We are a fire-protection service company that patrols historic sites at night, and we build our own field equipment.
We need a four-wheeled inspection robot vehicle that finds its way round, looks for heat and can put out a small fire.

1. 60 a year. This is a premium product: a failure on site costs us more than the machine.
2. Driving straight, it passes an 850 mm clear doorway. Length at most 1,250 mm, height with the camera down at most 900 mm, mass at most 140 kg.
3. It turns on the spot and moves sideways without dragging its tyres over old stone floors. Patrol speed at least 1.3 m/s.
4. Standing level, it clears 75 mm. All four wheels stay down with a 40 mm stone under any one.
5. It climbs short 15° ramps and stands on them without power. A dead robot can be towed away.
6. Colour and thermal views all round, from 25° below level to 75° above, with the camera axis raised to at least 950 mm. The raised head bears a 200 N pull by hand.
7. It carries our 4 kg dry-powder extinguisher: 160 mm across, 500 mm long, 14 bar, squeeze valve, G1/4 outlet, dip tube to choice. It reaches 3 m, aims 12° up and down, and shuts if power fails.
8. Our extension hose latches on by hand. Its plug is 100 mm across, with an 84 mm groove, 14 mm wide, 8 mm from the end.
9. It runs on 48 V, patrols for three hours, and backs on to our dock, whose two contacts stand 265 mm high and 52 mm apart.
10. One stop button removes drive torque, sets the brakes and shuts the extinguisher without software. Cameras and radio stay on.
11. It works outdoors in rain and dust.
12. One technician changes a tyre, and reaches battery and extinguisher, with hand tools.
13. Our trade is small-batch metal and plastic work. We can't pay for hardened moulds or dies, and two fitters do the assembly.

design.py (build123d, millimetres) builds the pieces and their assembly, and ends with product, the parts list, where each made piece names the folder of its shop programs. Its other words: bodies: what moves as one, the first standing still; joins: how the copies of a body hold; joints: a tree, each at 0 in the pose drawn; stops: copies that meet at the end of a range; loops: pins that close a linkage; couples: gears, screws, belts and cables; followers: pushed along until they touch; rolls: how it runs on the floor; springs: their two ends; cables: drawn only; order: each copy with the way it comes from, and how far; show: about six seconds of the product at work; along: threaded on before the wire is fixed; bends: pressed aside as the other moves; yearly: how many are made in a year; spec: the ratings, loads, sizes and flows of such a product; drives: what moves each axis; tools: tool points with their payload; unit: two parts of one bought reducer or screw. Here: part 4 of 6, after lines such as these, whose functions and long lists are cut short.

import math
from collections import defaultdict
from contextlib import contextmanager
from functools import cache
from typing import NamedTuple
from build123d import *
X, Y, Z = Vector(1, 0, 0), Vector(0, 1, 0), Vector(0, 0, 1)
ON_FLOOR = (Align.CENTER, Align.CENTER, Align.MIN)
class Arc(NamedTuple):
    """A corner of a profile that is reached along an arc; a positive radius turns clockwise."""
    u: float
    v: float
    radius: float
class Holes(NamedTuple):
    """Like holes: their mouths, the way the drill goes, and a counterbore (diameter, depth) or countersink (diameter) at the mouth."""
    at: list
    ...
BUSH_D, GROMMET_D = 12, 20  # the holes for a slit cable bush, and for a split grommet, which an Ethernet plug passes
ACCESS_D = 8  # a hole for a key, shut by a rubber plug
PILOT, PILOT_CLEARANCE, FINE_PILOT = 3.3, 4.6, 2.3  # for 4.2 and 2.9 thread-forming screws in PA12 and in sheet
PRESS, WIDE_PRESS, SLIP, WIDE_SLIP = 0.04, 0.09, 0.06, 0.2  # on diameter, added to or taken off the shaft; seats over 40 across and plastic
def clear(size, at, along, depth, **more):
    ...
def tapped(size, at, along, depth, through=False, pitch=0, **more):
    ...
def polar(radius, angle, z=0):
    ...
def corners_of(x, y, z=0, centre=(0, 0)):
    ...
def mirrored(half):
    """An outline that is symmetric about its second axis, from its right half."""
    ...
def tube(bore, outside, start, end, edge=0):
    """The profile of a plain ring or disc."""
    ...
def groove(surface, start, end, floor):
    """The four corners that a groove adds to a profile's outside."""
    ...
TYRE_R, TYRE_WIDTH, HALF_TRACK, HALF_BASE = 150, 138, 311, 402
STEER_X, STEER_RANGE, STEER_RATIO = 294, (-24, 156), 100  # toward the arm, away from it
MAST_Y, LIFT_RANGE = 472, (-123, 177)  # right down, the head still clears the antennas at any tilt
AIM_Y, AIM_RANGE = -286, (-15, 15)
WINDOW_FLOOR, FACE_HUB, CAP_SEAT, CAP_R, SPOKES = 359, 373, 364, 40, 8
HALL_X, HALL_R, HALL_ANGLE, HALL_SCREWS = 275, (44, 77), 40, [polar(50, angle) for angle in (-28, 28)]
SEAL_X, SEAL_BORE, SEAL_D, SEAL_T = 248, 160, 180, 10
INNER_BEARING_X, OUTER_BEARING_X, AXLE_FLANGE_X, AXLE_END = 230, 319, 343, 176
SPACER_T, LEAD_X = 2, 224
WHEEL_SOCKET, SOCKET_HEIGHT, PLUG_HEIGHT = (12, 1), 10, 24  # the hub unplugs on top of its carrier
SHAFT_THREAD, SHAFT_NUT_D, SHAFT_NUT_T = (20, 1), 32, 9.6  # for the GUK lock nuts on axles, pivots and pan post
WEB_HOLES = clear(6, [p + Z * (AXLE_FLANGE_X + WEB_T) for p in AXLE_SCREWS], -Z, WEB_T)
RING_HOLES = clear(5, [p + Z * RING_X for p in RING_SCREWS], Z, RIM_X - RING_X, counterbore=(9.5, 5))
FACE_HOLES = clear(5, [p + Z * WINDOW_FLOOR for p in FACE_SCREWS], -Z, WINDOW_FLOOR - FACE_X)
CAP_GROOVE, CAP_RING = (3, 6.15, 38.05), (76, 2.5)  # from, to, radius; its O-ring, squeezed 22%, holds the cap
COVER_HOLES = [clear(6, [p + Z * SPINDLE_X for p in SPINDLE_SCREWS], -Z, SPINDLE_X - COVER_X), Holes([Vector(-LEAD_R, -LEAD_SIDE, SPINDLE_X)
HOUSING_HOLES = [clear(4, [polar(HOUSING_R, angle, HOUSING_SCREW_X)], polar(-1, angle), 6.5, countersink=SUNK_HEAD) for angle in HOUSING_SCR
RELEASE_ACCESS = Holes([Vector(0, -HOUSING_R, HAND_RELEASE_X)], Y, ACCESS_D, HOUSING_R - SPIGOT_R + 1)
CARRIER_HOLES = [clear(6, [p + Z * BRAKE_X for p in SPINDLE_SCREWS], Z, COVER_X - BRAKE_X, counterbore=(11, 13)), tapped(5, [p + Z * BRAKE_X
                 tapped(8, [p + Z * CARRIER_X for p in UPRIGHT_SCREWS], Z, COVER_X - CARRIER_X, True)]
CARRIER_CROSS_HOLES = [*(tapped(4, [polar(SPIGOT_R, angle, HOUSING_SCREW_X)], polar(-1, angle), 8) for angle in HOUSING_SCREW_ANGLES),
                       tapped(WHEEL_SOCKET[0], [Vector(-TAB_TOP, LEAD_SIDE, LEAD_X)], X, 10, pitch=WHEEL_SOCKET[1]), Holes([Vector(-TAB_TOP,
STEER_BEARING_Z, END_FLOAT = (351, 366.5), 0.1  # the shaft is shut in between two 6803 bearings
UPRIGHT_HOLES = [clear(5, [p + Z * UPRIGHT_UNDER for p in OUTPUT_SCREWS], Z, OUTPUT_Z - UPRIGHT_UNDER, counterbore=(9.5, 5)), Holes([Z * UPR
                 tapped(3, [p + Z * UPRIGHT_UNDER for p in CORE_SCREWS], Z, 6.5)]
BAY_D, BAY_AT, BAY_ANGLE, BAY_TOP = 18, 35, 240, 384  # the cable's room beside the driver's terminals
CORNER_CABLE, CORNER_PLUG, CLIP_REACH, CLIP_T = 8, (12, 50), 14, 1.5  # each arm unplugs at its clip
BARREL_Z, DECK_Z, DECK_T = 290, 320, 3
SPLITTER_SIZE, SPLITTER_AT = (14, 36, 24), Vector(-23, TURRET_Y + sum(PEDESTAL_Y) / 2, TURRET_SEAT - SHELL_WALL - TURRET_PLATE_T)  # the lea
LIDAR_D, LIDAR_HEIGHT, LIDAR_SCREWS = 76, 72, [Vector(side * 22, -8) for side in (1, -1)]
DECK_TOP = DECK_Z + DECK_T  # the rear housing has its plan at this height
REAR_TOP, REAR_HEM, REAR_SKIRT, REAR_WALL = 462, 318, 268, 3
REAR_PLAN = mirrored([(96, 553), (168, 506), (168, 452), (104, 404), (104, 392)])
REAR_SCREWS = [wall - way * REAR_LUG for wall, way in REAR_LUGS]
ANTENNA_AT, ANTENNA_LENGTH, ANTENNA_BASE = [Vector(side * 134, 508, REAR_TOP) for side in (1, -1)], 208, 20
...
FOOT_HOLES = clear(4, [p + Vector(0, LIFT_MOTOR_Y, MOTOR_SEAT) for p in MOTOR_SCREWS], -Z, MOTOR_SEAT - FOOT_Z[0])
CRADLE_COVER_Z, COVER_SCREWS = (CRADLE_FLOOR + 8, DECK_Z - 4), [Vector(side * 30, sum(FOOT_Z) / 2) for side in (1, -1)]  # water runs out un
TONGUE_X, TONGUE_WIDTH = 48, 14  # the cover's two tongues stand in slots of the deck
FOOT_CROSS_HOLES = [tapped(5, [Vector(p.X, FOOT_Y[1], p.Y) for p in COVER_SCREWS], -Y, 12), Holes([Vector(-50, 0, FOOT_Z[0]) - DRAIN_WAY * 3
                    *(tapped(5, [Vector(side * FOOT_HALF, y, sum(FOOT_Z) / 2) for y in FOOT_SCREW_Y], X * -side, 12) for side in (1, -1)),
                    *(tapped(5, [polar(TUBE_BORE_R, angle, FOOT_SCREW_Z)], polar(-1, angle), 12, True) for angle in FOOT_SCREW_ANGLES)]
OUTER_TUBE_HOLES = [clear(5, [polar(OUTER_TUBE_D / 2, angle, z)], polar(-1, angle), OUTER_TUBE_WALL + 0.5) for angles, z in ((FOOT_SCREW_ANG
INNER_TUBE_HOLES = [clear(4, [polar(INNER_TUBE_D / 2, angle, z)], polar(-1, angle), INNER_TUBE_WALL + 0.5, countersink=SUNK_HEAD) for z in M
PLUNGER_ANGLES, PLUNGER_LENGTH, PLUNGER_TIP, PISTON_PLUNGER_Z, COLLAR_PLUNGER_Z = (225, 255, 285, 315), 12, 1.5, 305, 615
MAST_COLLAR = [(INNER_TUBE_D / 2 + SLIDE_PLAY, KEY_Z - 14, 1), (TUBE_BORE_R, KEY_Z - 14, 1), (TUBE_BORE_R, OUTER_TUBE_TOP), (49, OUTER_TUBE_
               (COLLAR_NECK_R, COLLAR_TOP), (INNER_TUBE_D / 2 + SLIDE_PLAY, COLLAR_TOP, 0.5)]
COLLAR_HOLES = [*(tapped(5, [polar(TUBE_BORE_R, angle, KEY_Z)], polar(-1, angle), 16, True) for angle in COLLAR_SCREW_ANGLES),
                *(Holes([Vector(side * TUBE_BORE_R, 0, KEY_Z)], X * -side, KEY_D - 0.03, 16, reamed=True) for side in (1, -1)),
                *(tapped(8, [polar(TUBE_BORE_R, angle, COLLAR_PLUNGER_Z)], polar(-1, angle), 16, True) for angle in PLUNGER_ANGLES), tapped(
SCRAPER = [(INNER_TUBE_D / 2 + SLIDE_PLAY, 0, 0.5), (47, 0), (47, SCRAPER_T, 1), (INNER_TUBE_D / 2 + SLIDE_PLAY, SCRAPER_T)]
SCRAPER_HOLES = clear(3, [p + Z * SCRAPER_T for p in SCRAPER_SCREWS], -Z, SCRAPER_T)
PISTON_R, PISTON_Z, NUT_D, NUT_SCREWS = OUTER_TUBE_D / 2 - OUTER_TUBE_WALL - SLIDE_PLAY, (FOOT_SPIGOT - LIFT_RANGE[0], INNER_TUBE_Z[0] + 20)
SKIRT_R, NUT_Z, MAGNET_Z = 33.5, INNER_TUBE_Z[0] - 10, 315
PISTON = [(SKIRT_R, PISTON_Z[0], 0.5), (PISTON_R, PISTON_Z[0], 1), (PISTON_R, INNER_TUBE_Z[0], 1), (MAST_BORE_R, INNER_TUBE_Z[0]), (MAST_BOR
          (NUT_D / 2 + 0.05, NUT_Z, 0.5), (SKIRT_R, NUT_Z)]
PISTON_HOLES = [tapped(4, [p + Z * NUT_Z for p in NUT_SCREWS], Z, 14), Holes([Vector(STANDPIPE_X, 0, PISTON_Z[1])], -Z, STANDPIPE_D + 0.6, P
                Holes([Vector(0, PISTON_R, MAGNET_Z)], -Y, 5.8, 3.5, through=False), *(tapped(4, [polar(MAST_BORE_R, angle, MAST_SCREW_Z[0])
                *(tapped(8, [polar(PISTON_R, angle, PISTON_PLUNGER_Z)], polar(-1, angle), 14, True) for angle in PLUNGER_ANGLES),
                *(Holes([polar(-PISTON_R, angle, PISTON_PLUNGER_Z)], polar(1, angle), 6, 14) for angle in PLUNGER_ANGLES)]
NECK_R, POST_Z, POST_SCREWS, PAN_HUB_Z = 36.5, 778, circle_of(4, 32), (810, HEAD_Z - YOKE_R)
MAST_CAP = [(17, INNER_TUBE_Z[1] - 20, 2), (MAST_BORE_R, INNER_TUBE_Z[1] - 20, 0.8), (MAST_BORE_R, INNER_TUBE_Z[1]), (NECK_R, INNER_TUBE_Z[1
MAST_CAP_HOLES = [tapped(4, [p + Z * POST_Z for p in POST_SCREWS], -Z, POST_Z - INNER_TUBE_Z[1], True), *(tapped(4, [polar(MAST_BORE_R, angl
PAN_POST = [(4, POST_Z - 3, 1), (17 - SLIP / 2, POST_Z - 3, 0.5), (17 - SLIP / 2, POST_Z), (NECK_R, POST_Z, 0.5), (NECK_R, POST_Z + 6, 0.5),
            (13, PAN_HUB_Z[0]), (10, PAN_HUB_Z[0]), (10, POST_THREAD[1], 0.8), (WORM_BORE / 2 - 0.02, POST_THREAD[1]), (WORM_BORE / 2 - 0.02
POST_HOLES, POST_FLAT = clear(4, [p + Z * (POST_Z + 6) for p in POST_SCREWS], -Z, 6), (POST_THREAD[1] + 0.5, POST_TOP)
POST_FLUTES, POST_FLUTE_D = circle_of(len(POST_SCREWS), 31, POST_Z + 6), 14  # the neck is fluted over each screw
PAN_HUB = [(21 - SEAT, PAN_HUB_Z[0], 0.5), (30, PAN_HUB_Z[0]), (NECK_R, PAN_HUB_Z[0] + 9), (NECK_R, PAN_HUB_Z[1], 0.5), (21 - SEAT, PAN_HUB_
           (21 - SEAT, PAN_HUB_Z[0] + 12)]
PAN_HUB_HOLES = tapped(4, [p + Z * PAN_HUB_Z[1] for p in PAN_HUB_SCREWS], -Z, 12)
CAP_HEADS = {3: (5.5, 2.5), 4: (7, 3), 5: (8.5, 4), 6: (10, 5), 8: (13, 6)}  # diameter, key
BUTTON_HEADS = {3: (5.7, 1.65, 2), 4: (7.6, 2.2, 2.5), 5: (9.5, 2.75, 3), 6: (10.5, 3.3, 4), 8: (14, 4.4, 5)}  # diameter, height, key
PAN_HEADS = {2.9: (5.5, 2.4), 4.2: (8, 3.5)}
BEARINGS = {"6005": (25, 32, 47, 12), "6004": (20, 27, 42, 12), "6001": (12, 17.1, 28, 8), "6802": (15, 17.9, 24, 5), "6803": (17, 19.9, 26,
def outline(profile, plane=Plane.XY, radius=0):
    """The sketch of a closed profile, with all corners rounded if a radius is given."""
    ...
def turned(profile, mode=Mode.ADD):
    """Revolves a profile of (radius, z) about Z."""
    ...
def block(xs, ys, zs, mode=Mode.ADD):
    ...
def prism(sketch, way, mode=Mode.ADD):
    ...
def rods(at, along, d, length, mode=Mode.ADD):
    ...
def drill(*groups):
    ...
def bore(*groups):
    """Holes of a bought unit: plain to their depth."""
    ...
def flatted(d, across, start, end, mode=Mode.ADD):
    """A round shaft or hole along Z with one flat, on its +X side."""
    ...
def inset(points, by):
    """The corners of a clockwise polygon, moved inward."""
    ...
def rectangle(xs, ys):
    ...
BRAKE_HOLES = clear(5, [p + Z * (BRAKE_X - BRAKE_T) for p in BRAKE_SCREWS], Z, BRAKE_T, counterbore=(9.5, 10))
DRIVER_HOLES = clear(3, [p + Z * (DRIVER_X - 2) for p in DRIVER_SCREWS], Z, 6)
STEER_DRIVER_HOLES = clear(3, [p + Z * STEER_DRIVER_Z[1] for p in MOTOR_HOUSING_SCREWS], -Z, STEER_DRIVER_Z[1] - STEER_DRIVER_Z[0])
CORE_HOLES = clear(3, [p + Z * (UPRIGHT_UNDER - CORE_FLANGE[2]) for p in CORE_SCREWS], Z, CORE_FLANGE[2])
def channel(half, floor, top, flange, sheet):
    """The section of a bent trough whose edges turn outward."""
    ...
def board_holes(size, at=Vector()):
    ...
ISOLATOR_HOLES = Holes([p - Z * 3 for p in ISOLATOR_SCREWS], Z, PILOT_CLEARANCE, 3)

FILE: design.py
CRADLE_HOLES = [*(clear(5, [Vector(side * CRADLE_HALF, MAST_Y + y, sum(FOOT_Z) / 2) for y in FOOT_SCREW_Y], X * -side, SHEET) for side in (1, -1)), clear(5, [p - Z * DECK_T for p in DECK_SCREWS], -Z, SHEET)]


def make_left_cradle():
    """The cradle is too deep to bend in one: its halves are welded along the floor."""
    with BuildPart() as cradle:
        prism(channel(CRADLE_HALF, CRADLE_FLOOR, DECK_Z, CRADLE_FLANGE_X, SHEET).moved(Pos(0, CRADLE_Y[0])), Y * (CRADLE_Y[1] - CRADLE_Y[0]))
        block((-100, 100), (CRADLE_Y[0], CRADLE_FLANGE_Y), (CRADLE_WALL, DECK_Z), Mode.SUBTRACT)
        drill(*CRADLE_HOLES)
        split(bisect_by=Plane.YZ)
    return cradle.part


def make_right_cradle():
    with BuildPart() as cradle:
        add(make_left_cradle())
        mirror(about=Plane.YZ, mode=Mode.REPLACE)
    return cradle.part


COVER_SCREW_HOLES = clear(5, COVER_SCREWS, Z, DECK_T)
CHARGER_HOLES = clear(4, [CHARGER_AT + p + Z * DECK_T for p in CHARGER_SCREWS], -Z, DECK_T)
CHARGER_WAYS = Holes([Vector(-CHARGER_SIZE[0] / 2, y, -10) for y in (-10, 10)], X, BUSH_D, CHARGER_WALL)  # for the leads to the fuse box and to the rear housing


def make_cradle_cover():
    """It guards the lift's gears, and carries the charging contacts."""
    with BuildPart() as cover:
        with BuildSketch():
            add(outline(rectangle((-CRADLE_HALF, CRADLE_HALF), CRADLE_COVER_Z), radius=5))
            with Locations(*((side * TONGUE_X, DECK_TOP + 3) for side in (1, -1))):
                RectangleRounded(TONGUE_WIDTH, 20, 2, align=(Align.CENTER, Align.MAX))
        extrude(amount=DECK_T)
        drill(COVER_SCREW_HOLES, CHARGER_HOLES)
    return cover.part


def make_contact_block():
    """It lies like the cover, and behind it.."""
    with BuildPart() as spacer:
        with BuildSketch():
            RectangleRounded(*CHARGER_SIZE, 2)
            RectangleRounded(*(size - 2 * CHARGER_WALL for size in CHARGER_SIZE), 2, mode=Mode.SUBTRACT)
            with Locations(*CHARGER_SCREWS):
                Rectangle(14, 20)
        extrude(amount=-CHARGER_REACH)
        drill(Holes(CHARGER_SCREWS, -Z, PILOT_CLEARANCE, CHARGER_REACH), CHARGER_WAYS, Holes([Vector(0, -CHARGER_SIZE[1] / 2, -CHARGER_REACH / 2)], Y, 4, CHARGER_WALL))  # the last one drains it
    return spacer.part


DECK_WAYS, ROUTER_WAY = Holes([Vector(-32, 409), Vector(103, 432), Vector(-103, 520)], Z, BUSH_D, DECK_T), Holes([Vector(36, 412)], Z, GROMMET_D, DECK_T)
REAR_SCREW_HOLES = Holes(REAR_SCREWS, Z, PILOT_CLEARANCE, DECK_T)


def make_rear_deck():
    with BuildPart() as deck:
        with BuildSketch():
            add(outline(inset(REAR_PLAN, REAR_WALL + 0.5)))
            with Locations((0, MAST_Y)):
                Circle(OUTER_TUBE_D / 2 + 0.3, mode=Mode.SUBTRACT)
            with Locations((0, MAST_Y + OUTER_TUBE_D / 2)):
                RectangleRounded(16, 22, 3, mode=Mode.SUBTRACT)
            with Locations(*((side * TONGUE_X, CRADLE_Y[1] + DECK_T / 2) for side in (1, -1))):
                Rectangle(TONGUE_WIDTH + 1, DECK_T + 0.6, mode=Mode.SUBTRACT)
        extrude(amount=DECK_T)
        drill(clear(5, [Vector(p.X, p.Y) for p in DECK_SCREWS], Z, DECK_T), REAR_SCREW_HOLES, clear(4, [at + p for at in (RADIO_AT, SOUNDER_AT) for p in UNIT_SCREWS], Z, DECK_T),
              Holes([SOUNDER_AT], Z, 22, DECK_T), DECK_WAYS, ROUTER_WAY)
    return deck.part


FORK_HOLES = clear(6, [p + Z * FRAME_T for p in FORK_POSTS], -Z, FRAME_T)


def make_neck_fork():
    """It takes the valve between its spanner flats, so the cylinder can neither slide nor roll. It lies like the frames."""
    (x, z), half, floor, top = tuple(FORK_POSTS[0])[:2], VALVE_FLATS / 2 + 0.3, CYLINDER_Z - VALVE_R - 1, CYLINDER_Z + VALVE_R
    right = [(40, z - 16), (x + 10, z - 9), (x + 10, z + 9), (half + 20, floor + 4), (half + 14, top), (half + 3, top), (half, top - 5), (half, floor)]
    with BuildPart() as fork:
        prism(outline(mirrored(right), radius=2), Z * FRAME_T)
        drill(FORK_HOLES)
    return fork.part


def make_fork_post():
    with BuildPart() as post:
        turned(FORK_POST)
    return post.part


def make_cylinder_strap():
    """Built about the cylinder's axis, which is Z; Y is up."""
    inner, outer, foot = STRAP_R, STRAP_R + STRAP_T, SADDLE_TOP - CYLINDER_Z
    knee = foot + STRAP_BEND + STRAP_T
    half = [(0, inner), Arc(inner, 0, inner), (inner, knee), Arc(outer + STRAP_BEND, foot, -STRAP_BEND - STRAP_T), (STRAP_END, foot), (STRAP_END, foot + STRAP_T), (outer + STRAP_BEND, foot + STRAP_T),
            Arc(outer, knee, STRAP_BEND), (outer, 0), Arc(0, outer, -outer)]
    with BuildPart() as strap:
        with BuildSketch():
            add(outline(half))
            mirror(about=Plane.YZ)
        extrude(amount=STRAP_WIDTH / 2, both=True)
        drill(clear(5, [Vector(side * STRAP_SCREW_X, foot) for side in (1, -1)], Y, STRAP_T))
    return strap.part


def make_strap_liner():
    with BuildPart() as liner:
        turned(tube(2 * (STRAP_R - LINER_T), 2 * STRAP_R, -STRAP_WIDTH / 2, STRAP_WIDTH / 2))
        split(bisect_by=Plane.XZ, keep=Keep.BOTTOM)
    return liner.part


def box_plan(z, by=0):
    """The middle of the box's walls lies half a wall inside it."""
    with BuildSketch(Plane.XY.offset(z)) as plan:
        with Locations((0, BOX_MIDDLE)):
            RectangleRounded(2 * (BOX_HALF - by), BOX_Y[1] - BOX_Y[0] - 2 * by, BOX_CORNER - by)
    return plan.sketch


LID_Z, BOARD_SCREWS = BOX_Z[1] + LID_GAP, board_holes(POWER_BOARD, POWER_BOARD_AT) + board_holes(RELEASE_BOARD, RELEASE_BOARD_AT)
BOX_LID_HOLES = Holes([p + Z * BOX_LID_T for p in BOX_EARS], -Z, PILOT_CLEARANCE, BOX_LID_T)


def make_board_box():
    with BuildPart() as box:
        prism(box_plan(BOX_Z[0]), Z * (BOX_Z[1] - BOX_Z[0]))
        rods([p + Z * INSIDE_FLOOR for p in BOX_FEET], Z, 11, BOX_Z[0] - INSIDE_FLOOR)
        rods([p + Z * LID_Z for p in BOX_EARS], -Z, BOX_EAR_D, 16)
        prism(box_plan(BOX_Z[1], -2), Z * LID_GAP, Mode.SUBTRACT)
        prism(box_plan(BOX_Z[0] + BOX_WALL, BOX_WALL), Z * (BOX_Z[1] - BOX_Z[0]), Mode.SUBTRACT)
        rods(BOARD_SCREWS, -Z, 7, BOARD_Z - BOX_Z[0] - 1)
        for side in (1, -1):
            block([side * x for x in ENTRY_X], BOX_Y, (BOX_Z[1] - ENTRY_HEIGHT, BOX_Z[1]), Mode.SUBTRACT)
        drill(Holes([p + Z * INSIDE_FLOOR for p in BOX_FEET], Z, PILOT, 11.5), Holes([p + Z * LID_Z for p in BOX_EARS], -Z, PILOT, 16), Holes(BOARD_SCREWS, -Z, FINE_PILOT, 9))
    return box.part


def make_box_lid():
    with BuildPart() as lid:
        with BuildSketch():
            add(box_plan(0, -4))
            with Locations(*BOX_EARS):
                Circle(BOX_EAR_D / 2 + 2.5)
            offset(amount=-2)  # which rounds the inside corners
        extrude(amount=BOX_LID_T)
        drill(BOX_LID_HOLES)
    return lid.part


def make_box_gasket():
    width, thickness = BOX_GASKET
    with BuildPart() as gasket:
        prism(box_plan(0, (BOX_WALL - width) / 2), Z * -thickness)
        prism(box_plan(0, (BOX_WALL + width) / 2), Z * -thickness, Mode.SUBTRACT)
    return gasket.part


def make_entry_strip():
    """About its middle. Its membranes close on thinner cables, and where there is none."""
    half, height = (ENTRY_X[1] - ENTRY_X[0]) / 2, ENTRY_HEIGHT / 2
    with BuildPart() as strip:
        block((-half - 0.2, half + 0.2), (-BOX_WALL / 2, BOX_WALL / 2), (-height - 0.2, height))
        for side in (1, -1):
            block((-half - 2, half + 2), (side * BOX_WALL / 2, side * (BOX_WALL / 2 + 2)), (-height - 2, height))
        with Locations(Plane.XZ), GridLocations(ENTRY_PITCH, 0, ENTRY_WAYS, 1):
            Cylinder(CORNER_CABLE / 2 + 0.1, BOX_WALL + 4, mode=Mode.SUBTRACT)
    return strip.part


def make_board(size):
    with BuildPart() as board:
        Box(*size, BOARD_T, align=ON_FLOOR)
        drill(Holes(board_holes(size), Z, 3.2, BOARD_T))
    return board.part


def make_power_board():
    with BuildPart() as board:
        add(make_board(POWER_BOARD))
        drill(Holes([Vector(POWER_PLUGS[pole]) for pole in ("plus", "minus")], Z, TERMINAL_HOLE, BOARD_T))
    return board.part


def make_release_board():
    return make_board(RELEASE_BOARD)


# ---------------------------------------------------------------- nozzle; Z points ahead, Y is up


def nozzle_notch():
    radius, depth, angle = NOZZLE_NOTCH
    flat = lambda r, a: tuple(polar(r, a - 90))[:2]
    return outline([flat(radius, -angle), Arc(*flat(radius, angle), -radius), flat(radius - 16, angle), flat(radius - 16, -angle)], Plane.XY.offset(NOZZLE_MOUTH - depth), 3.5)


def nozzle_slot(side):
    with BuildSketch(Plane.YZ.offset(side * 20)) as slot:
        with Locations((0, sum(NOZZLE_SLOT[:2]) / 2)):
            RectangleRounded(NOZZLE_SLOT[2], NOZZLE_SLOT[1] - NOZZLE_SLOT[0], 4.2)
    return slot.sketch


def make_nozzle():
    with BuildPart() as nozzle:
        turned(NOZZLE)
        prism(nozzle_notch(), Z * NOZZLE_NOTCH[1], Mode.SUBTRACT)
        for side in (1, -1):
            prism(nozzle_slot(side), X * side * 40, Mode.SUBTRACT)
            block((side * NOZZLE_FLAT, side * 40), (-25, 25), (LINK_BLOCK[0][1] - 1, LINK_BLOCK[-1][1] + 1), Mode.SUBTRACT)
        drill(*NOZZLE_HOLES)
    return nozzle.part


def make_nozzle_carrier():
    with BuildPart() as carrier:
        turned(NOZZLE_CARRIER)
        drill(*NOZZLE_CARRIER_HOLES)
    return carrier.part

def make_link_block():
    with BuildPart() as holder:
        prism(outline(LINK_BLOCK, Plane.XZ.offset(-LINK_BLOCK_HALF)), Y * -2 * LINK_BLOCK_HALF)
        block((LINK_SLOT_FLOOR, 60), (-LINK_T / 2 - 0.15, LINK_T / 2 + 0.15), (70, 110), Mode.SUBTRACT)
        drill(*LINK_BLOCK_HOLES)
    return holder.part


def make_nozzle_link():
    with BuildPart() as link:
        prism(outline(LINK, radius=1.5), Z * LINK_T)
        drill(LINK_HOLE)
    return link.part


def make_link_spring():
    with BuildPart() as spring:
        turned(tube(LINK_SPRING_D - 2 * LINK_SPRING_WIRE, LINK_SPRING_D, 0, LINK_TAIL[0] - NOZZLE_FLAT))
    return spring.part


AIM_BACK = AIM_Y - TUB_Y[0]  # from the aiming axis to the bulkhead
AIM_BASE_HOLES = [clear(5, [p + Z * AIM_BACK for p in AIM_SCREWS], -Z, SHEET), Holes([Z * AIM_BACK], -Z, BOOT_HOLE, SHEET)]
AIM_CHEEK_HOLES = [Holes([X * (AIM_HALF + SHEET)], -X, 18, SHEET, reamed=True), Holes([X * -(AIM_HALF + SHEET)], X, 13, SHEET, reamed=True),
                   tapped(4, [p + X * (AIM_HALF + SHEET) for p in AIM_SERVO_SCREWS], -X, SHEET, True)]


def make_aim_bracket():
    wide, outer, tip = BEND_R + SHEET, AIM_HALF + SHEET, AIM_BACK - AIM_CHEEK[0]
    half = [(0, AIM_BACK), (outer - wide, AIM_BACK), Arc(outer, AIM_BACK - wide, wide), (outer, tip), (AIM_HALF, tip), (AIM_HALF, AIM_BACK - wide), Arc(outer - wide, AIM_BACK - SHEET, -BEND_R), (0, AIM_BACK - SHEET)]
    with BuildPart() as bracket:
        with BuildSketch(Plane.XZ):
            add(outline(half))
            mirror(about=Plane.YZ)
        extrude(amount=AIM_CHEEK[1] / 2, both=True)
        block((wide - outer + 4, outer - wide - 4), (-AIM_BASE / 2, AIM_BASE / 2), (AIM_BACK - SHEET, AIM_BACK))
        drill(*AIM_BASE_HOLES, *AIM_CHEEK_HOLES)
    return bracket.part


def make_aim_bush():
    with BuildPart() as bush:
        turned(AIM_BUSH)
    return bush.part


def make_nozzle_boot():
    """It grips the bracket's hole and the carrier, with one fold between them, and keeps powder and rain out of the body."""
    rim, back, front, (grip, cuff) = BOOT_HOLE / 2, AIM_BACK - SHEET, AIM_BACK, BOOT_CUFF
    with BuildPart() as boot:
        turned([(rim - 1.5, back - 1.5), (rim + 3, back - 1.5), *groove(rim + 3, back, front, rim + 0.2), (rim + 3, front + 1.5), (rim - 0.5, front + 1.5), (rim - 2, front + 11, 1), (cuff + 1, front + 11, 1),
                (cuff - 1, front + 2), (grip, front + 2), (grip, front - 2), (cuff, front - 2), (cuff, front + 2), (cuff + 1.8, front + 10), (rim - 2.8, front + 10), (rim - 1.5, front + 1)])
    return boot.part


SERVO_HOLES = clear(4, AIM_SERVO_SCREWS, Z, 4)


def make_aim_servo():
    """Z runs along the shaft, away from the bracket."""
    with BuildPart() as servo:
        block((-21, 21), (-34, 34), (0, 4))
        block((-21, 21), (-21, 21), (0, 58))
        rods([Z * 0], -Z, 17.9, 4)
        rods([Z * -4], Z, 10.05, 10, Mode.SUBTRACT)
        rods([Z * 6], Z, 30.2, 10.2, Mode.SUBTRACT)
        drill(SERVO_HOLES)
    return servo.part


def make_aim_shaft():
    tip = 11 - AIM_HALF - SHEET
    with BuildPart() as shaft:
        turned([(0, tip), (4.99, tip), (4.99, 6.1), (15, 6.1), (15, 16.1), (0, 16.1)])
        block((-6, 6), (4, 6), (tip, tip + 14), Mode.SUBTRACT)
    return shaft.part


def make_hose_fitting():
    with BuildPart() as fitting:
        with BuildSketch():
            RegularPolygon(8.5, 6, major_radius=False)
        extrude(amount=7)
        rods([Z * -10], Z, HOSE_THREAD[0], 10)
        rods([Z * 7], Z, 16, FITTING - 7)  # the ferrule, crimped on the hose
        rods([Z * -10], Z, 9, FITTING + 10, Mode.SUBTRACT)
    return fitting.part


OUTLET = CYLINDER_Y[1] - OUTLET_Y
OUTLET_THREAD = tapped(HOSE_THREAD[0], [Vector(0, -OUTLET_DROP, OUTLET)], Y, 12, pitch=HOSE_THREAD[1])


def make_extinguisher():
    """Z runs from the bottom to the valve, Y is up."""
    neck, valve, radius, fork = CYLINDER_Y[1] - CYLINDER_Y[0], CYLINDER_Y[1] - VALVE_Y, CYLINDER_D / 2, CYLINDER_Y[1] - FORK_Y
    pivot = Vector(LEVER_PIVOT.X, 0, CYLINDER_Y[1] - LEVER_PIVOT.Y)
    with BuildPart() as vessel:
        turned([(0, 0), (radius - 14, 0), Arc(radius, 14, -14), (radius, neck - 46), Arc(radius - 30, neck - 12, -35), (VALVE_R, neck - 4), (VALVE_R, neck + 17), (14, neck + 17), (14, valve - 6), (0, valve - 6)])
        for side in (1, -1):
            block((side * VALVE_FLATS / 2, side * VALVE_R), (-VALVE_R, VALVE_R), (fork - 0.3, fork + FRAME_T + 0.3), Mode.SUBTRACT)
        rods([Z * OUTLET], -Y, 20, OUTLET_DROP)
        rods([Z * OUTLET], X, 12, 20)
        rods([Vector(20, 0, OUTLET)], X, 30, 14)  # gauge with its switch
        bore(OUTLET_THREAD, Holes(OUTLET_THREAD.at, Y, 9, OUTLET_DROP - 4))
        rods([Z * (valve - 6)], -Z, 14, 11, Mode.SUBTRACT)  # the stem's guide
        for y in (8.1, -12.1):
            block((4, pivot.X + 6), (y, y + 4), (valve - 12, pivot.Z + 6))
        rods([pivot - Y * 12], Y, 5, 24)
        rods([pivot + Vector(-10, -13, 1.3)], Y, 3.2, 26, Mode.SUBTRACT)  # for the safety pin, which is drawn once the cylinder is strapped in
    return vessel.part


def make_valve_lever():
    """Built about its pivot, as the extinguisher lies."""
    with BuildPart() as lever:
        rods([Y * -8], Y, 12, 16)
        block((RELEASE_X - LEVER_PIVOT.X - 16, 0), (-8, 8), (3, 6))
        rods([Vector(-LEVER_PIVOT.X, 0, 3)], -Z, 5, 16)  # the valve's stem
        rods([Y * -8], Y, 5.05, 16, Mode.SUBTRACT)
    return lever.part


RELEASE_HOLES = clear(4, RELEASE_SCREWS, Z, RELEASE_FLANGE[2])
RELEASE_TIP = LEVER_PIVOT.Y - 6 - LEVER_GAP - TUB_Y[0]


def make_release_case():
    with BuildPart() as case:
        Box(*RELEASE_FLANGE, align=ON_FLOOR)
        block((-17, 17), (-17, 17), (0, 70))
        rods([Z * 70], Z, 28, RELEASE_LENGTH - 70)
        rods([Z * 120], Z, 20.1, RELEASE_STROKE + 10, Mode.SUBTRACT)
        rods([Z * 120], Z, 14.1, RELEASE_LENGTH - 120, Mode.SUBTRACT)
        bore(RELEASE_HOLES)
    return case.part


ROD_THREAD = tapped(6, [Z * ROD_END], -Z, 18)


def make_release_rod():
    with BuildPart() as rod:
        turned([(0, 120), (10, 120), (10, 130), (7, 130), (7, ROD_END, 0.5), (0, ROD_END)])
        bore(ROD_THREAD)
    return rod.part


def make_thrust_pad():
    d, thickness, stud = THRUST_PAD
    with BuildPart() as pad:
        turned([(0, -thickness - stud), (3, -thickness - stud, 0.6), (3, -thickness), (d / 2, -thickness), (d / 2, 0, 0.5), (0, 0)])
    return pad.part


# ---------------------------------------------------------------- mast


def foot_windows():
    with BuildSketch(Plane.XY.offset(FOOT_Z[0])) as windows:
        with Locations((42, -72), (-42, -72)):
            RectangleRounded(22, 50, 7)
    return windows.sketch


def foot_channel():
    with BuildSketch(Plane.XY.offset(FOOT_Z[1] - STANDPIPE_D - 0.1)) as way:
        with Locations((STANDPIPE_X, -CHANNEL_LENGTH / 2)):
            SlotCenterToCenter(CHANNEL_LENGTH, STANDPIPE_D + 0.2, rotation=90)
    return way.sketch


def make_mast_foot():
    with BuildPart() as foot:
        block((-FOOT_HALF, FOOT_HALF), FOOT_Y, FOOT_Z)
        turned(tube(72, 2 * TUBE_BORE_R, FOOT_Z[1], FOOT_SPIGOT))
        prism(foot_windows(), Z * (FOOT_Z[1] - FOOT_Z[0]), Mode.SUBTRACT)
        prism(foot_channel(), Z * (FOOT_SPIGOT - FOOT_Z[0]), Mode.SUBTRACT)
        drill(Holes([Z * FOOT_Z[1]], -Z, 22, FOOT_Z[1] - FOOT_Z[0], counterbore=(THRUST_SEAT_D, FOOT_Z[1] - THRUST_Z)),
              Holes([Vector(0, LIFT_MOTOR_Y, FOOT_Z[1])], -Z, MOTOR_PILOT, FOOT_Z[1] - FOOT_Z[0]), FOOT_HOLES, RETAINING_HOLES, *FOOT_CROSS_HOLES)
    return foot.part


def make_outer_tube():
    with BuildPart() as column:
        turned(tube(OUTER_TUBE_D - 2 * OUTER_TUBE_WALL, OUTER_TUBE_D, FOOT_Z[1], OUTER_TUBE_TOP))
        drill(*OUTER_TUBE_HOLES)
    return column.part


def key_groove():
    with BuildSketch(Plane.YZ.offset(INNER_TUBE_D / 2 - KEY_GROOVE)) as groove:
        with Locations((0, sum(GROOVE_Z) / 2)):
            SlotOverall(GROOVE_Z[1] - GROOVE_Z[0], KEY_D + 0.08, rotation=90)
    return groove.sketch


def make_inner_tube():
    with BuildPart() as column:
        turned(tube(INNER_TUBE_D - 2 * INNER_TUBE_WALL, INNER_TUBE_D, *INNER_TUBE_Z))
        for angle in range(0, 360, 90):
            prism(key_groove().rotate(Axis.Z, angle), polar(5, angle), Mode.SUBTRACT)
        drill(*INNER_TUBE_HOLES)
    return column.part


def make_standpipe():
    with BuildPart() as pipe:
        with BuildLine(Plane.YZ) as middle:
            FilletPolyline((0, SCREW_TOP), (0, STANDPIPE_Z), (-STANDPIPE_LEG, STANDPIPE_Z), radius=STANDPIPE_BEND)
        with BuildSketch(Plane.XY.offset(SCREW_TOP)):
            Circle(STANDPIPE_D / 2)
            Circle(STANDPIPE_D / 2 - 1, mode=Mode.SUBTRACT)
        sweep(path=middle.wire())
    return pipe.part


def make_pipe_bush():
    (bore_d, shank, collar), seat = PIPE_BUSH, (STANDPIPE_D + WIDE_PRESS) / 2 - 1
    with BuildPart() as bush:
        turned([(bore_d / 2, -shank), (seat, -shank, 0.3), (seat, 0), (STANDPIPE_D / 2, 0), (STANDPIPE_D / 2, collar), (bore_d / 2, collar, 0.8)])
    return bush.part


def make_scraper_ring():
    with BuildPart() as ring:
        turned(SCRAPER)
        drill(SCRAPER_HOLES)
    return ring.part


def make_plunger():
    """Its tip is at the origin."""
    with BuildPart() as plunger:
        turned([(0, 0), Arc(2.2, PLUNGER_TIP, -2.4), (4, PLUNGER_TIP, 0.6), (4, PLUNGER_TIP + PLUNGER_LENGTH, 0.6), (0, PLUNGER_TIP + PLUNGER_LENGTH)])
        socket(4, PLUNGER_TIP + PLUNGER_LENGTH, 2.5)
    return plunger.part


def make_mast_collar():
    with BuildPart() as collar:
        turned(MAST_COLLAR)
        drill(*COLLAR_HOLES)
    return collar.part


def make_piston():
    with BuildPart() as piston:
        turned(PISTON)
        drill(*PISTON_HOLES)
    return piston.part


def make_mast_cap():
    with BuildPart() as cap:
        turned(MAST_CAP)
        drill(*MAST_CAP_HOLES)
    return cap.part


def make_pan_post():
    with BuildPart() as post:
        turned(PAN_POST)
        block((WORM_FLAT - WORM_BORE / 2, 9), (-9, 9), POST_FLAT, Mode.SUBTRACT)
        rods(POST_FLUTES, Z, POST_FLUTE_D, PAN_HUB_Z[0] - POST_Z, Mode.SUBTRACT)
        drill(POST_HOLES)
    return post.part


def make_pan_hub():
    with BuildPart() as hub:
        turned(PAN_HUB)
        drill(PAN_HUB_HOLES)
    return hub.part


GEAR_BACKLASH = 0.1


def make_lift_gear():
    pitch = GEAR_MODULE * GEAR_TEETH / 2
    base, root, tip = pitch * math.cos(math.radians(20)), pitch - 1.25 * GEAR_MODULE, pitch + GEAR_MODULE + 0.2
    involute = lambda radius: math.tan(math.acos(base / radius)) - math.acos(base / radius)
    half_gap = lambda radius: math.degrees((math.pi * GEAR_MODULE / 2 + GEAR_BACKLASH) / (2 * pitch) + involute(radius) - involute(pitch))
    with BuildPart() as gear:
        turned(GEAR_BLANK)
        turned(GEAR_RELIEF, Mode.SUBTRACT)
        with BuildSketch(mode=Mode.PRIVATE) as gap:
            with BuildLine():
                flanks = [ThreePointArc(*(polar(r, side * half_gap(r)) for r in (root, pitch, tip))) for side in (1, -1)]
                Line(flanks[0] @ 0, flanks[1] @ 0)
                Line(flanks[0] @ 1, flanks[1] @ 1)
            make_face()
        with BuildSketch(Plane.XY.offset(GEAR_Z[0])):
            with PolarLocations(0, GEAR_TEETH, start_angle=180 / GEAR_TEETH):
                add(gap.sketch)
        extrude(amount=GEAR_Z[1] - GEAR_Z[0], mode=Mode.SUBTRACT)
        drill(GEAR_SET_HOLE)
    return gear.part


def make_lead_screw():
    with BuildPart() as screw:
        turned([(0, GEAR_HUB), (4.99, GEAR_HUB), (4.99, THRUST_Z), (6, THRUST_Z), (6, FOOT_Z[1]), (8, FOOT_Z[1]), (8, SCREW_TOP, 1.5), (0, SCREW_TOP)])
        block((4, 6), (-6, 6), SCREW_FLAT, Mode.SUBTRACT)
    return screw.part


LEAD_NUT_HOLES = clear(4, [p + Z * (NUT_Z - 5) for p in NUT_SCREWS], Z, 5)


def make_lead_nut():
    with BuildPart() as nut:
        with BuildSketch(Plane.XY.offset(NUT_Z - 5)):
            SlotOverall(44, 26, rotation=90)
        extrude(amount=5)
        rods([Z * NUT_Z], Z, NUT_D, 30)
        drill(Holes([Z * (NUT_Z - 5)], Z, 16.1, 35), LEAD_NUT_HOLES)
    return nut.part


MOTOR_THREADS = tapped(4, [p + Z * MOTOR_SEAT for p in MOTOR_SCREWS], Z, 10)


def make_lift_motor():
    with BuildPart() as motor:
        turned([(5.03, MOTOR_SEAT), (21, MOTOR_SEAT), (21, MOTOR_SEAT + 76), (17, MOTOR_SEAT + 76), (17, MOTOR_SEAT + 88), (0, MOTOR_SEAT + 88), (0, MOTOR_SEAT + 22.1), (11.1, MOTOR_SEAT + 22.1), (11.1, MOTOR_SEAT + 13.9),
                (5.03, MOTOR_SEAT + 13.9)])
        turned(tube(10.06, MOTOR_PILOT - SLIP, MOTOR_SEAT - 2, MOTOR_SEAT))
        bore(MOTOR_THREADS)
    return motor.part


def make_lift_motor_shaft():
    with BuildPart() as shaft:
        turned([(0, GEAR_HUB), (4.99, GEAR_HUB), (4.99, MOTOR_SEAT + 14), (11, MOTOR_SEAT + 14), (11, MOTOR_SEAT + 22), (0, MOTOR_SEAT + 22)])
        block((4, 6), (-6, 6), (GEAR_HUB, GEAR_Z[0]), Mode.SUBTRACT)
    return shaft.part


def make_reed_switch():
    with BuildPart() as switch:
        block((-5, 5), (OUTER_TUBE_D / 2 - 1, OUTER_TUBE_D / 2 + 5), (-12, 12))
        Cylinder(OUTER_TUBE_D / 2, 30, mode=Mode.SUBTRACT)
    return switch.part


WORM_THREADS = tapped(3, corners_of(WORM_SCREW, WORM_SCREW), Z, WORM_T, True)


def make_worm_drive():
    half = WORM_CASE / 2
    with BuildPart() as drive:
        block((-half, half), (-half, half), (0, WORM_T))
        block((half, half + 46), (-29, -1), (1, WORM_T - 1))  # stepper with its driver
        turned([(0, 0), (10.05, 0), (10.05, 9.9), (15.1, 9.9), (15.1, 20.1), (10.05, 20.1), (10.05, WORM_T), (0, WORM_T)], Mode.SUBTRACT)
        bore(WORM_THREADS)
    return drive.part


CLAMP_HOLE, CLAMP_THREAD = clear(3, [CLAMP_AT], -Y, CLAMP_AT.Y), tapped(3, [CLAMP_AT - Y * (CLAMP_AT.Y + CLAMP_SLIT / 2)], -Y, 8)


def make_worm_wheel():
    """The flat clocks it, and the clamp carries the torque without play."""
    with BuildPart() as wheel:
        turned([(0, 0.5), (10, 0.5), (10, 10), (15, 10), (15, 20), (10, 20), (10, WORM_T + 0.5), (CLAMP_D / 2, WORM_T + 0.5), (CLAMP_D / 2, CLAMP_END), (0, CLAMP_END)])
        flatted(WORM_BORE + 0.02, WORM_FLAT + 0.04, 0, CLAMP_END, Mode.SUBTRACT)
        block((-CLAMP_D / 2, 0), (-CLAMP_SLIT / 2, CLAMP_SLIT / 2), (WORM_T - 0.5, CLAMP_END), Mode.SUBTRACT)
        block((-CLAMP_D / 2, 0), (-CLAMP_D / 2, CLAMP_D / 2), (WORM_T - 0.5, WORM_T + 0.5), Mode.SUBTRACT)  # frees the jaws from the hub
        rods([CLAMP_AT], Y, 6, CLAMP_D / 2, Mode.SUBTRACT)
        bore(CLAMP_HOLE, CLAMP_THREAD)
    return wheel.part


SLIP_RING_SCREWS = corners_of(WORM_SCREW, WORM_SCREW)[::2]


def make_slip_ring_case():
    with BuildPart() as case:
        block((-WORM_CASE / 2, WORM_CASE / 2), (-WORM_CASE / 2, WORM_CASE / 2), (0, 2))
        rods([Z * 0], Z, 24, 24)
        turned([(0, 0), (8.2, 0), (8.2, 3), (4.1, 3), (4.1, 5), (8.1, 5), (8.1, 22), (0, 22)], Mode.SUBTRACT)
        drill(clear(3, SLIP_RING_SCREWS, Z, 2))
    return case.part


def make_slip_ring_rotor():
    with BuildPart() as rotor:
        turned([(0, -7), (3.97, -7), (3.97, 5.1), (8, 5.1), (8, 21.9), (0, 21.9)])
    return rotor.part


# ---------------------------------------------------------------- bought units


BATTERY_THREADS, COMPUTER_THREADS = tapped(6, BATTERY_SCREWS, Z, 12), tapped(4, COMPUTER_SCREWS, Z, 9)
CHARGER_THREADS, UNIT_THREADS, LIDAR_THREADS = tapped(4, CHARGER_SCREWS, -Z, 9), tapped(4, UNIT_SCREWS, Z, 9), tapped(4, LIDAR_SCREWS, Z, 9)
TERMINALS = [Vector(-70, y - BATTERY_SIZE[1] / 2, BATTERY_SIZE[2]) for y in (22, 110)]  # minus, plus


def make_battery():
    with BuildPart() as battery:
        Box(*BATTERY_SIZE, align=ON_FLOOR)
        fillet(battery.edges().filter_by(Axis.Z), 8)
        for terminal in TERMINALS:
            block((terminal.X - 12, terminal.X + 12), (terminal.Y - 10, terminal.Y + 10), (terminal.Z, terminal.Z + 18))
        bore(BATTERY_THREADS)
    return battery.part


def make_computer():
    with BuildPart() as computer:
        Box(*COMPUTER_SIZE, align=ON_FLOOR)
        with Locations((0, -24, COMPUTER_SIZE[2])), GridLocations(10, 0, 18, 1):  # its sockets lie behind the fins
            Box(6, COMPUTER_SIZE[1], 24, mode=Mode.SUBTRACT)
        bore(COMPUTER_THREADS)
    return computer.part


def make_flanged_unit(width, height, depth, screws):
    """A boxed unit on a flange of 3."""
    with BuildPart() as unit:
        Box(width, height, depth, align=ON_FLOOR)
        Box(max(width, 2 * abs(screws[0].X) + 12), max(height, 2 * abs(screws[0].Y) + 12), 3, align=ON_FLOOR)
        drill(clear(4, screws, Z, 3))
    return unit.part


def make_isolator():
    """It lies like the service plate, with its knob on the -Z side."""
    with BuildPart() as isolator:
        with BuildSketch():
            Circle(ISOLATOR_D / 2 + 2)
            SlotCenterPoint((0, 0), ISOLATOR_SCREWS[0], 12)
        extrude(amount=-3)
        rods([Z * -3], -Z, 30, 5)
        block((-16, 16), (-4, 4), (-20, -3))
        rods([Z * 0], Z, ISOLATOR_D, ISOLATOR_DEPTH)
        rods([p + Z * ISOLATOR_DEPTH for p in ISOLATOR_STUDS], Z, STUD_D, STUD_LENGTH)
        drill(ISOLATOR_HOLES)
    return isolator.part


def make_fuse_box():
    with BuildPart() as box:
        Box(*FUSE_BOX_SIZE, align=ON_FLOOR)
        bore(UNIT_THREADS)
    return box.part


def make_shell_plug():
    """Angled; its lead leaves along X."""
    with BuildPart() as plug:
        turned([(WHEEL_SOCKET[0] / 2, 3.5), (7.5, 3.5, 0.5), (7.5, 22, 2), (0, 22), (0, SOCKET_HEIGHT), (WHEEL_SOCKET[0] / 2, SOCKET_HEIGHT)])
        rods([SHELL_PLUG_OUTLET], -X, 10, SHELL_PLUG_OUTLET.X)
    return plug.part


def make_splitter():
    with BuildPart() as splitter:
        Box(*SPLITTER_SIZE, align=(Align.CENTER, Align.CENTER, Align.MAX))
    return splitter.part


def make_charging_plate():
    """Its two strips stand upright, so the dock finds them at any ride height."""
    half_x, half_y = (size / 2 for size in CHARGER_SIZE)
    with BuildPart() as plate:
        block((-half_x, half_x), (-half_y, half_y), (-12, 0))
        for side in (1, -1):
            block((side * 8, side * (half_x - 6)), (3 - half_y, half_y - 3), (-15, -12))
        rods([CHARGER_LEAD], -Z, 14, 4, Mode.SUBTRACT)
        bore(CHARGER_THREADS)
    return plate.part


def make_radio():
    with BuildPart() as radio:
        Box(50, 56, 80, align=ON_FLOOR)
        bore(UNIT_THREADS)
    return radio.part


def make_sounder():
    with BuildPart() as sounder:
        turned([(10, 0), (25, 0), (25, 30), (15, 42), (0, 42), (0, 16)])
        bore(UNIT_THREADS)
    return sounder.part


def make_antenna_base():
    with BuildPart() as base:
        turned([(0, -12), (4, -12), (4, 0), (5, 0), (5, 6), (6.5, 6, 0.6), (6.5, ANTENNA_BASE, 0.6), (0, ANTENNA_BASE)])
        with BuildSketch():
            RegularPolygon(5.5, 6, major_radius=False)
        extrude(amount=4)
    return base.part


def make_antenna():
    with BuildPart() as antenna:
        turned([(0, ANTENNA_BASE), (5, ANTENNA_BASE), (5, 30), (6.5, 32), (6.5, 110), (4.5, ANTENNA_LENGTH - 4), Arc(0, ANTENNA_LENGTH, -4.6)])
    return antenna.part


def make_lidar():
    radius = LIDAR_D / 2
    with BuildPart() as lidar:
        turned([(0, 0), (radius + 6, 0), (radius + 6, 38), (radius - 2, 46), (radius, LIDAR_HEIGHT - 2), (radius - 2, LIDAR_HEIGHT), (0, LIDAR_HEIGHT)])
        bore(LIDAR_THREADS)
    return lidar.part


def make_lamp_insert():
    with BuildPart() as insert:
        turned([(0, -20), (17.5, -20), (17.5, -14), (22.8, -14), (22.8, -6), (19.8, -6), (19.8, 8), Arc(0, 19, -24)])
    return insert.part


def make_barrel_sensor(d, length, head):
    """A threaded sensor; z = 0 is the face of its seat."""
    with BuildPart() as sensor:
        turned([(0, -length), (d / 2, -length), (d / 2, head - 4), (d / 2 - 0.8, head - 4), (d / 2 - 0.8, head, 0.8), (0, head)])
    return sensor.part


def make_range_sensor():
    with BuildPart() as sensor:
        rods([Z * 0], -Z, 18, 26)
        with BuildSketch():
            RectangleRounded(26, 32, 5)
        extrude(amount=15)
        rods([Vector(0, y, 15) for y in (-7, 7)], Z, 10, 2)
    return sensor.part


def make_panel_switch(d, head, height, length):
    with BuildPart() as switch:
        turned([(0, -length), (d / 2, -length), (d / 2, 0), (d / 2 + 3, 0), (d / 2 + 3, height / 2), (head / 2, height / 2), (head / 2, height, 2), (0, height)])
    return switch.part


def make_camera_module(side, length):
    """Z points ahead, from the back of the face."""
    with BuildPart() as module:
        block((-side / 2, side / 2), (-side / 2, side / 2), (-length, 0))
        block((-MODULE_EAR - 4, MODULE_EAR + 4), (-5, 5), (-2, 0))
        rods([Z * 0], Z, side - 6, 20)
        drill(Holes([X * MODULE_EAR, X * -MODULE_EAR], -Z, 3.2, 2))
    return module.part


def make_magnet():
    with BuildPart() as magnet:
        turned(tube(0, 6, 0, 3, 0.15))
    return magnet.part


def make_dowel(d, length):
    with BuildPart() as dowel:
        turned(tube(0, d, 0, length, 0.1 * d))
    return dowel.part


def make_disc(d, thickness):
    with BuildPart() as disc:
        Cylinder(d / 2, thickness, align=ON_FLOOR)
    return disc.part


def make_sleeve(bore_d, outside, start, end):
    with BuildPart() as sleeve:
        turned(tube(bore_d, outside, start, end))
    return sleeve.part


def socket(key, top, depth):
    with BuildSketch(Plane.XY.offset(top)) as hexagon:
        RegularPolygon(key / 2, 6, major_radius=False)
    prism(hexagon.sketch, Z * -depth, Mode.SUBTRACT)

@cache
def make_screw(standard, d, length):
    shank = [(0, -length), (d / 2, -length, 0.1 * d), (d / 2, 0)]
    with BuildPart() as screw:
        if standard == "ISO4762":
            head, key = CAP_HEADS[d]
            turned([*shank, (head / 2, 0), (head / 2, d, 0.1 * d), (0, d)])
            socket(key, d, 0.55 * d)
        elif standard == "ISO7380":
            head, height, key = BUTTON_HEADS[d]
            turned([*shank, (head / 2, 0), (head / 2, 0.15 * height), Arc(0.6 * key, height, -0.6 * head), (0, height)])
            socket(key, height, 0.6 * height)
        elif standard == "ISO10642":
            turned([*shank[:2], (d / 2, -0.62 * d), (1.12 * d, 0), (0, 0)])
            socket(BUTTON_HEADS[d][2], 0, 0.35 * d)
        elif standard == "ISO4017":
            turned([*shank, (0, 0)])
            with BuildSketch():
                RegularPolygon(0.8 * d, 6, major_radius=False)
            extrude(amount=0.7 * d)
        elif standard == "ISO4026":
            turned([*shank, (0, 0)])
            socket(d / 2, 0, 2.3)
        else:
            head, height = PAN_HEADS[d]
            turned([(0, -length), (0.1 * d, -length), (d / 2, 0.8 * d - length), (d / 2, 0), (head / 2, 0), (head / 2, 0.58 * height), (0.33 * head, height), (0, height)])
    return screw.part


@cache
def make_nut(d, across, height, collar=0):
    with BuildPart() as nut:
        with BuildSketch():
            RegularPolygon(across / 2, 6, major_radius=False)
            Circle(d / 2, mode=Mode.SUBTRACT)
        extrude(amount=height)
        if collar:
            turned([(d / 2, height), (0.47 * across, height), (0.4 * across, height + collar), (d / 2, height + collar)])
    return nut.part


def make_shaft_nut():
    with BuildPart() as nut:
        turned(tube(SHAFT_THREAD[0], SHAFT_NUT_D, 0, SHAFT_NUT_T))
        with PolarLocations(SHAFT_NUT_D / 2, 4):
            Box(4, 4, SHAFT_NUT_T, align=ON_FLOOR, mode=Mode.SUBTRACT)  # for the hook spanner
    return nut.part


@cache
def make_bearing_ring(name, outer):
    bore_d, race, outside, width = BEARINGS[name]
    with BuildPart() as ring:
        turned(tube(race + 0.1, outside, 0, width) if outer else tube(bore_d, race, 0, width))
    return ring.part


def make_cable_bush(hole, cable_d, squeeze):
    with BuildPart() as bush:
        turned([(cable_d / 2, -6), (hole / 2 + squeeze, -6), (hole / 2 + squeeze, 0), (hole / 2 + 1.5, 0), (hole / 2 + 1.5, 1.5), (cable_d / 2, 1.5, 0.5)])
    return bush.part


def make_blanking_plug():
    stem = ACCESS_D / 2 + 0.2
    with BuildPart() as plug:
        turned([(0, -4), (stem, -4, 0.6), (stem, 0), (stem + 1.3, 0), (stem + 1.3, 1.2, 0.6), (0, 1.2)])
    return plug.part


def make_o_ring(bore_d, cord):
    with BuildPart() as ring:
        Torus((bore_d + cord) / 2, cord / 2)
    return ring.part


def make_gland():
    way, thread_r = CORNER_PLUG[0] / 2 + 0.5, GLAND_THREAD[0] / 2
    with BuildPart() as gland:
        turned([(way, -9), (thread_r, -9), (thread_r, 8), (12, 8), (12, 20), (8.5, 26), (CORNER_CABLE / 2 + 0.1, 26), (CORNER_CABLE / 2 + 0.1, 16), (way, 16)])
        with BuildSketch():
            RegularPolygon(12, 6, major_radius=False)
            Circle(way, mode=Mode.SUBTRACT)
        extrude(amount=5)
    return gland.part


def make_tow_eye():
    with BuildPart() as eye:
        turned([(0, -13), (4, -13, 0.8), (4, 0), (10, 0), (10, 3), (7, 6), (0, 6)])
        with Locations(Plane.XZ.shift_origin((0, 0, 18))):
            Torus(14, 3.9)
    return eye.part


def make_shoulder_screw():
    with BuildPart() as screw:
        turned([(0, -43), (4, -43, 0.8), (4, -30), (FITTED_D / 2 - 0.01, -30, 0.3), (FITTED_D / 2 - 0.01, 0), (8, 0), (8, 7, 0.8), (0, 7)])
        socket(5, 7, 4)
    return screw.part


# ---------------------------------------------------------------- where each copy stands, and how it gets there

PLACES, BODIES, JOINS, ORDER = defaultdict(list), defaultdict(list, chassis=[]), [], []
SCREW_KINDS = {"Cap": "ISO4762", "Button": "ISO7380", "Countersunk": "ISO10642", "Hex": "ISO4017", "Set": "ISO4026", "Tapping": "TAPPING"}
CORNERS = {"front left": (1, -1), "rear left": (1, 1), "front right": (-1, -1), "rear right": (-1, 1)}  # side, end
SIDES, LINKS, HERE = (1, -1), {"left link": 1, "right link": -1}, Location()
open_steps = [ORDER]


def facing(at, z_dir, x_dir=None):
    return Plane(at, x_dir=x_dir, z_dir=z_dir).location


def point(frame, at):
    return (frame * Pos(at)).position


def last(piece):
    return f"{piece}-{len(PLACES[piece])}"


def place(piece, body, at, **joins):
    """Adds a copy. A join names the piece whose latest copy it is joined to."""
    PLACES[piece].append(at)
    BODIES[body].append(last(piece))
    JOINS.extend([last(piece), last(other), kind] for kind, other in joins.items())
    return last(piece)


def step(names, frame=HERE, *moves):
    """A step of the order; the moves lead from the place outward, in the frame's own axes."""
    moves = [point(frame, move) - frame.position for move in moves]
    way = {"path": moves} if len(moves) > 1 else {"from": moves[0].normalized(), "travel": moves[0].length} if moves else {}
    open_steps[-1].append({"put": names, **way})


def put(piece, body, at, *moves, **joins):
    step([place(piece, body, at, **joins)], at, *moves)


def put_unit(parts, at, *moves):
    step([place(piece, body, at) for piece, body in parts.items()], at, *moves)


@contextmanager
def group(name, frame, *moves):
    """What is put in this block is built aside first."""
    steps = []
    open_steps[-1].append({"group": name, "steps": steps})
    open_steps.append(steps)
    yield
    open_steps.pop()
    step([f"@{name}"], frame, *moves)


def bearing(size, housing, seat, shaft, at, way):
    step([place(f"Bearing {size} outer ring", housing, at, press=seat), place(f"Bearing {size} inner ring", shaft, at)], at, way)


def stretch_on(ring, body, at, onto):
    open_steps[-1].append({"put": [place(ring, body, at, press=onto)], "in_place": "opened"})


def join(piece, other, kind):
    JOINS.append([last(piece), last(other), kind])


def screws(kind, d, length, body, frame, holes, via=None):
    """One screw in each hole, its head on the mouth or on the floor of the counterbore. via gives the further way out from each mouth."""
    piece, sunk = f"{kind} screw {'' if kind == 'Tapping' else 'M'}{d}x{length}", holes.counterbore[1] if holes.counterbore else holes.countersink and holes.countersink / 2 - 1.12 * d
    names = [place(piece, body, frame * facing(mouth + holes.along * sunk, -holes.along)) for mouth in holes.at]
    out = holes.along * -(length + sunk + 2)
    if via:
        for name, mouth in zip(names, holes.at):
            step([name], frame, out, *via(mouth))
    else:
        step(names, frame, out)


def from_behind(holes):
    return holes._replace(at=[mouth + holes.along * holes.depth for mouth in holes.at], along=-holes.along)


def nuts(piece, body, frame, seats, way, *further):
    step([place(piece, body, frame * facing(seat, way)) for seat in seats], frame, way * 26, *further)


def bushes(panel, body, frame, holes, piece="Cable bush"):
    step([place(piece, body, frame * facing(mouth, -holes.along), press=panel) for mouth in holes.at], frame, holes.along * -12)


def half_turn(side):
    return Rot(0, 0, 90 - 90 * side)


def hub_frame(side, end):
    return Pos(0, end * HALF_BASE, TYRE_R) * half_turn(side) * Rot(0, 90, 0)


def steering_frames(side, end):
    """The steering axis, and the same turned toward the cable's way."""
    axis = Pos(side * STEER_X, end * HALF_BASE) * half_turn(side)
    return axis, axis * Rot(0, 0, BAY_ANGLE * side * end)


WHEEL_PORT = facing(CARRIER_CROSS_HOLES[-1].at[0], -X, Y)


def fit_wheel(corner, hub):
    upright, wheel = f"{corner} upright", f"{corner} wheel"
    put("Spindle", upright, hub)
    put("Hub stator", upright, hub, Z * 70, press="Spindle")
    put("Hall board", upright, hub * Pos(Z * HALL_X), Z * -55)
    screws("Button", 3, 8, upright, hub, clear(3, [p + Z * HALL_X for p in HALL_SCREWS], Z, BOARD_T))
    bearing("6005", upright, "Spindle", wheel, hub * Pos(Z * OUTER_BEARING_X), Z * 20)
    bearing("6004", upright, "Spindle", wheel, hub * Pos(Z * INNER_BEARING_X), Z * -20)
    put("Axle", wheel, hub, Z * 170)
    put("Axle spacer", wheel, hub * Pos(Z * (INNER_BEARING_X - SPACER_T)), Z * -60)
    put("Shaft nut", wheel, hub * facing(Z * (INNER_BEARING_X - SPACER_T), -Z), Z * 60)
    put("Encoder magnet", wheel, hub * Pos(Z * (AXLE_END - 2)), Z * -10, glue="Axle")
    with group(f"{corner} cover", hub, Z * -90):
        put("Motor cover", upright, hub)
        bushes("Motor cover", upright, hub, COVER_HOLES[1])
    with group(f"{corner} rim", hub, Z * 130):
        put("Rim", wheel, hub)
        put("Magnet ring", wheel, hub, Z * -60, glue="Rim")
    screws("Button", 6, 12, wheel, hub, WEB_HOLES)
    put("Tyre", wheel, hub * Pos(Z * HALF_TRACK), Z * 130, press="Rim")
    put("Wheel face", wheel, hub, Z * 40)
    screws("Button", 5, 10, wheel, hub, FACE_HOLES)
    with group(f"{corner} cap", hub, Z * 25):
        put("Hub cap", wheel, hub * Pos(Z * CAP_SEAT))
        stretch_on("Hub cap seal", wheel, hub * Pos(Z * (CAP_SEAT + sum(CAP_GROOVE[:2]) / 2)), "Hub cap")
    join("Hub cap seal", "Wheel face", "press")
    with group(f"{corner} ring", hub, Z * -90):
        put("Inner ring", wheel, hub)
        put("Wheel seal", wheel, hub * Pos(Z * SEAL_X), Z * -25, press="Inner ring")
    screws("Cap", 5, 20, wheel, hub, RING_HOLES)
    put("Hub carrier", upright, hub, Z * -60)
    put("Wheel socket", upright, hub * WHEEL_PORT, Z * 15)
    screws("Cap", 6, 30, upright, hub, CARRIER_HOLES[0])
    put_unit({"Brake body": upright, "Brake disc": wheel}, hub, Z * -35)
    screws("Cap", 5, 30, upright, hub, BRAKE_HOLES)
    put("Wheel driver", upright, hub, Z * -30)
    screws("Button", 3, 12, upright, hub, DRIVER_HOLES)
    put("Brake housing", upright, hub, Z * -75)
    for holes in HOUSING_HOLES:
        screws("Countersunk", 4, 12, upright, hub, holes)
    bushes("Brake housing", upright, hub, RELEASE_ACCESS, "Blanking plug")


def fit_steering(corner, axis, notch):
    """The drive is built, wired and set on the bench."""
    arm, upright, rotor = f"{corner} arm", f"{corner} upright", f"{corner} steering rotor"
    put_unit({"Gear ring": arm, "Gear output": upright}, axis)
    bearing("6803", upright, "Gear output", rotor, axis * Pos(Z * STEER_BEARING_Z[0]), Z * 25)
    with group(f"{corner} rotor", axis, Z * 25):
        put("Steering shaft", rotor, axis)
        put("Wave generator", rotor, axis, Z * -20, press="Steering shaft")
    join("Bearing 6803 inner ring", "Steering shaft", "press")
    with group(f"{corner} motor", axis, Z * 25):
        put("Motor housing", arm, notch)
        bearing("6803", arm, "Motor housing", rotor, axis * Pos(Z * STEER_BEARING_Z[1]), Z * -15)
        put("Steering stator", arm, notch, Z * 25, glue="Motor housing")
    join("Bearing 6803 inner ring", "Steering shaft", "press")
    put("Steering rotor", rotor, axis, Z * 20, glue="Steering shaft")
    put("Encoder ring", rotor, axis, Z * 10, glue="Steering shaft")
    put("Steering driver", arm, notch, Z * 20)
    screws("Button", 3, 25, arm, notch, STEER_DRIVER_HOLES)
    put("Upright", upright, axis, Z * -20)
    screws("Cap", 5, 14, upright, axis, UPRIGHT_HOLES[0])
    put("Core sleeve", upright, axis, Z * -60)
    screws("Button", 3, 8, upright, axis, CORE_HOLES)
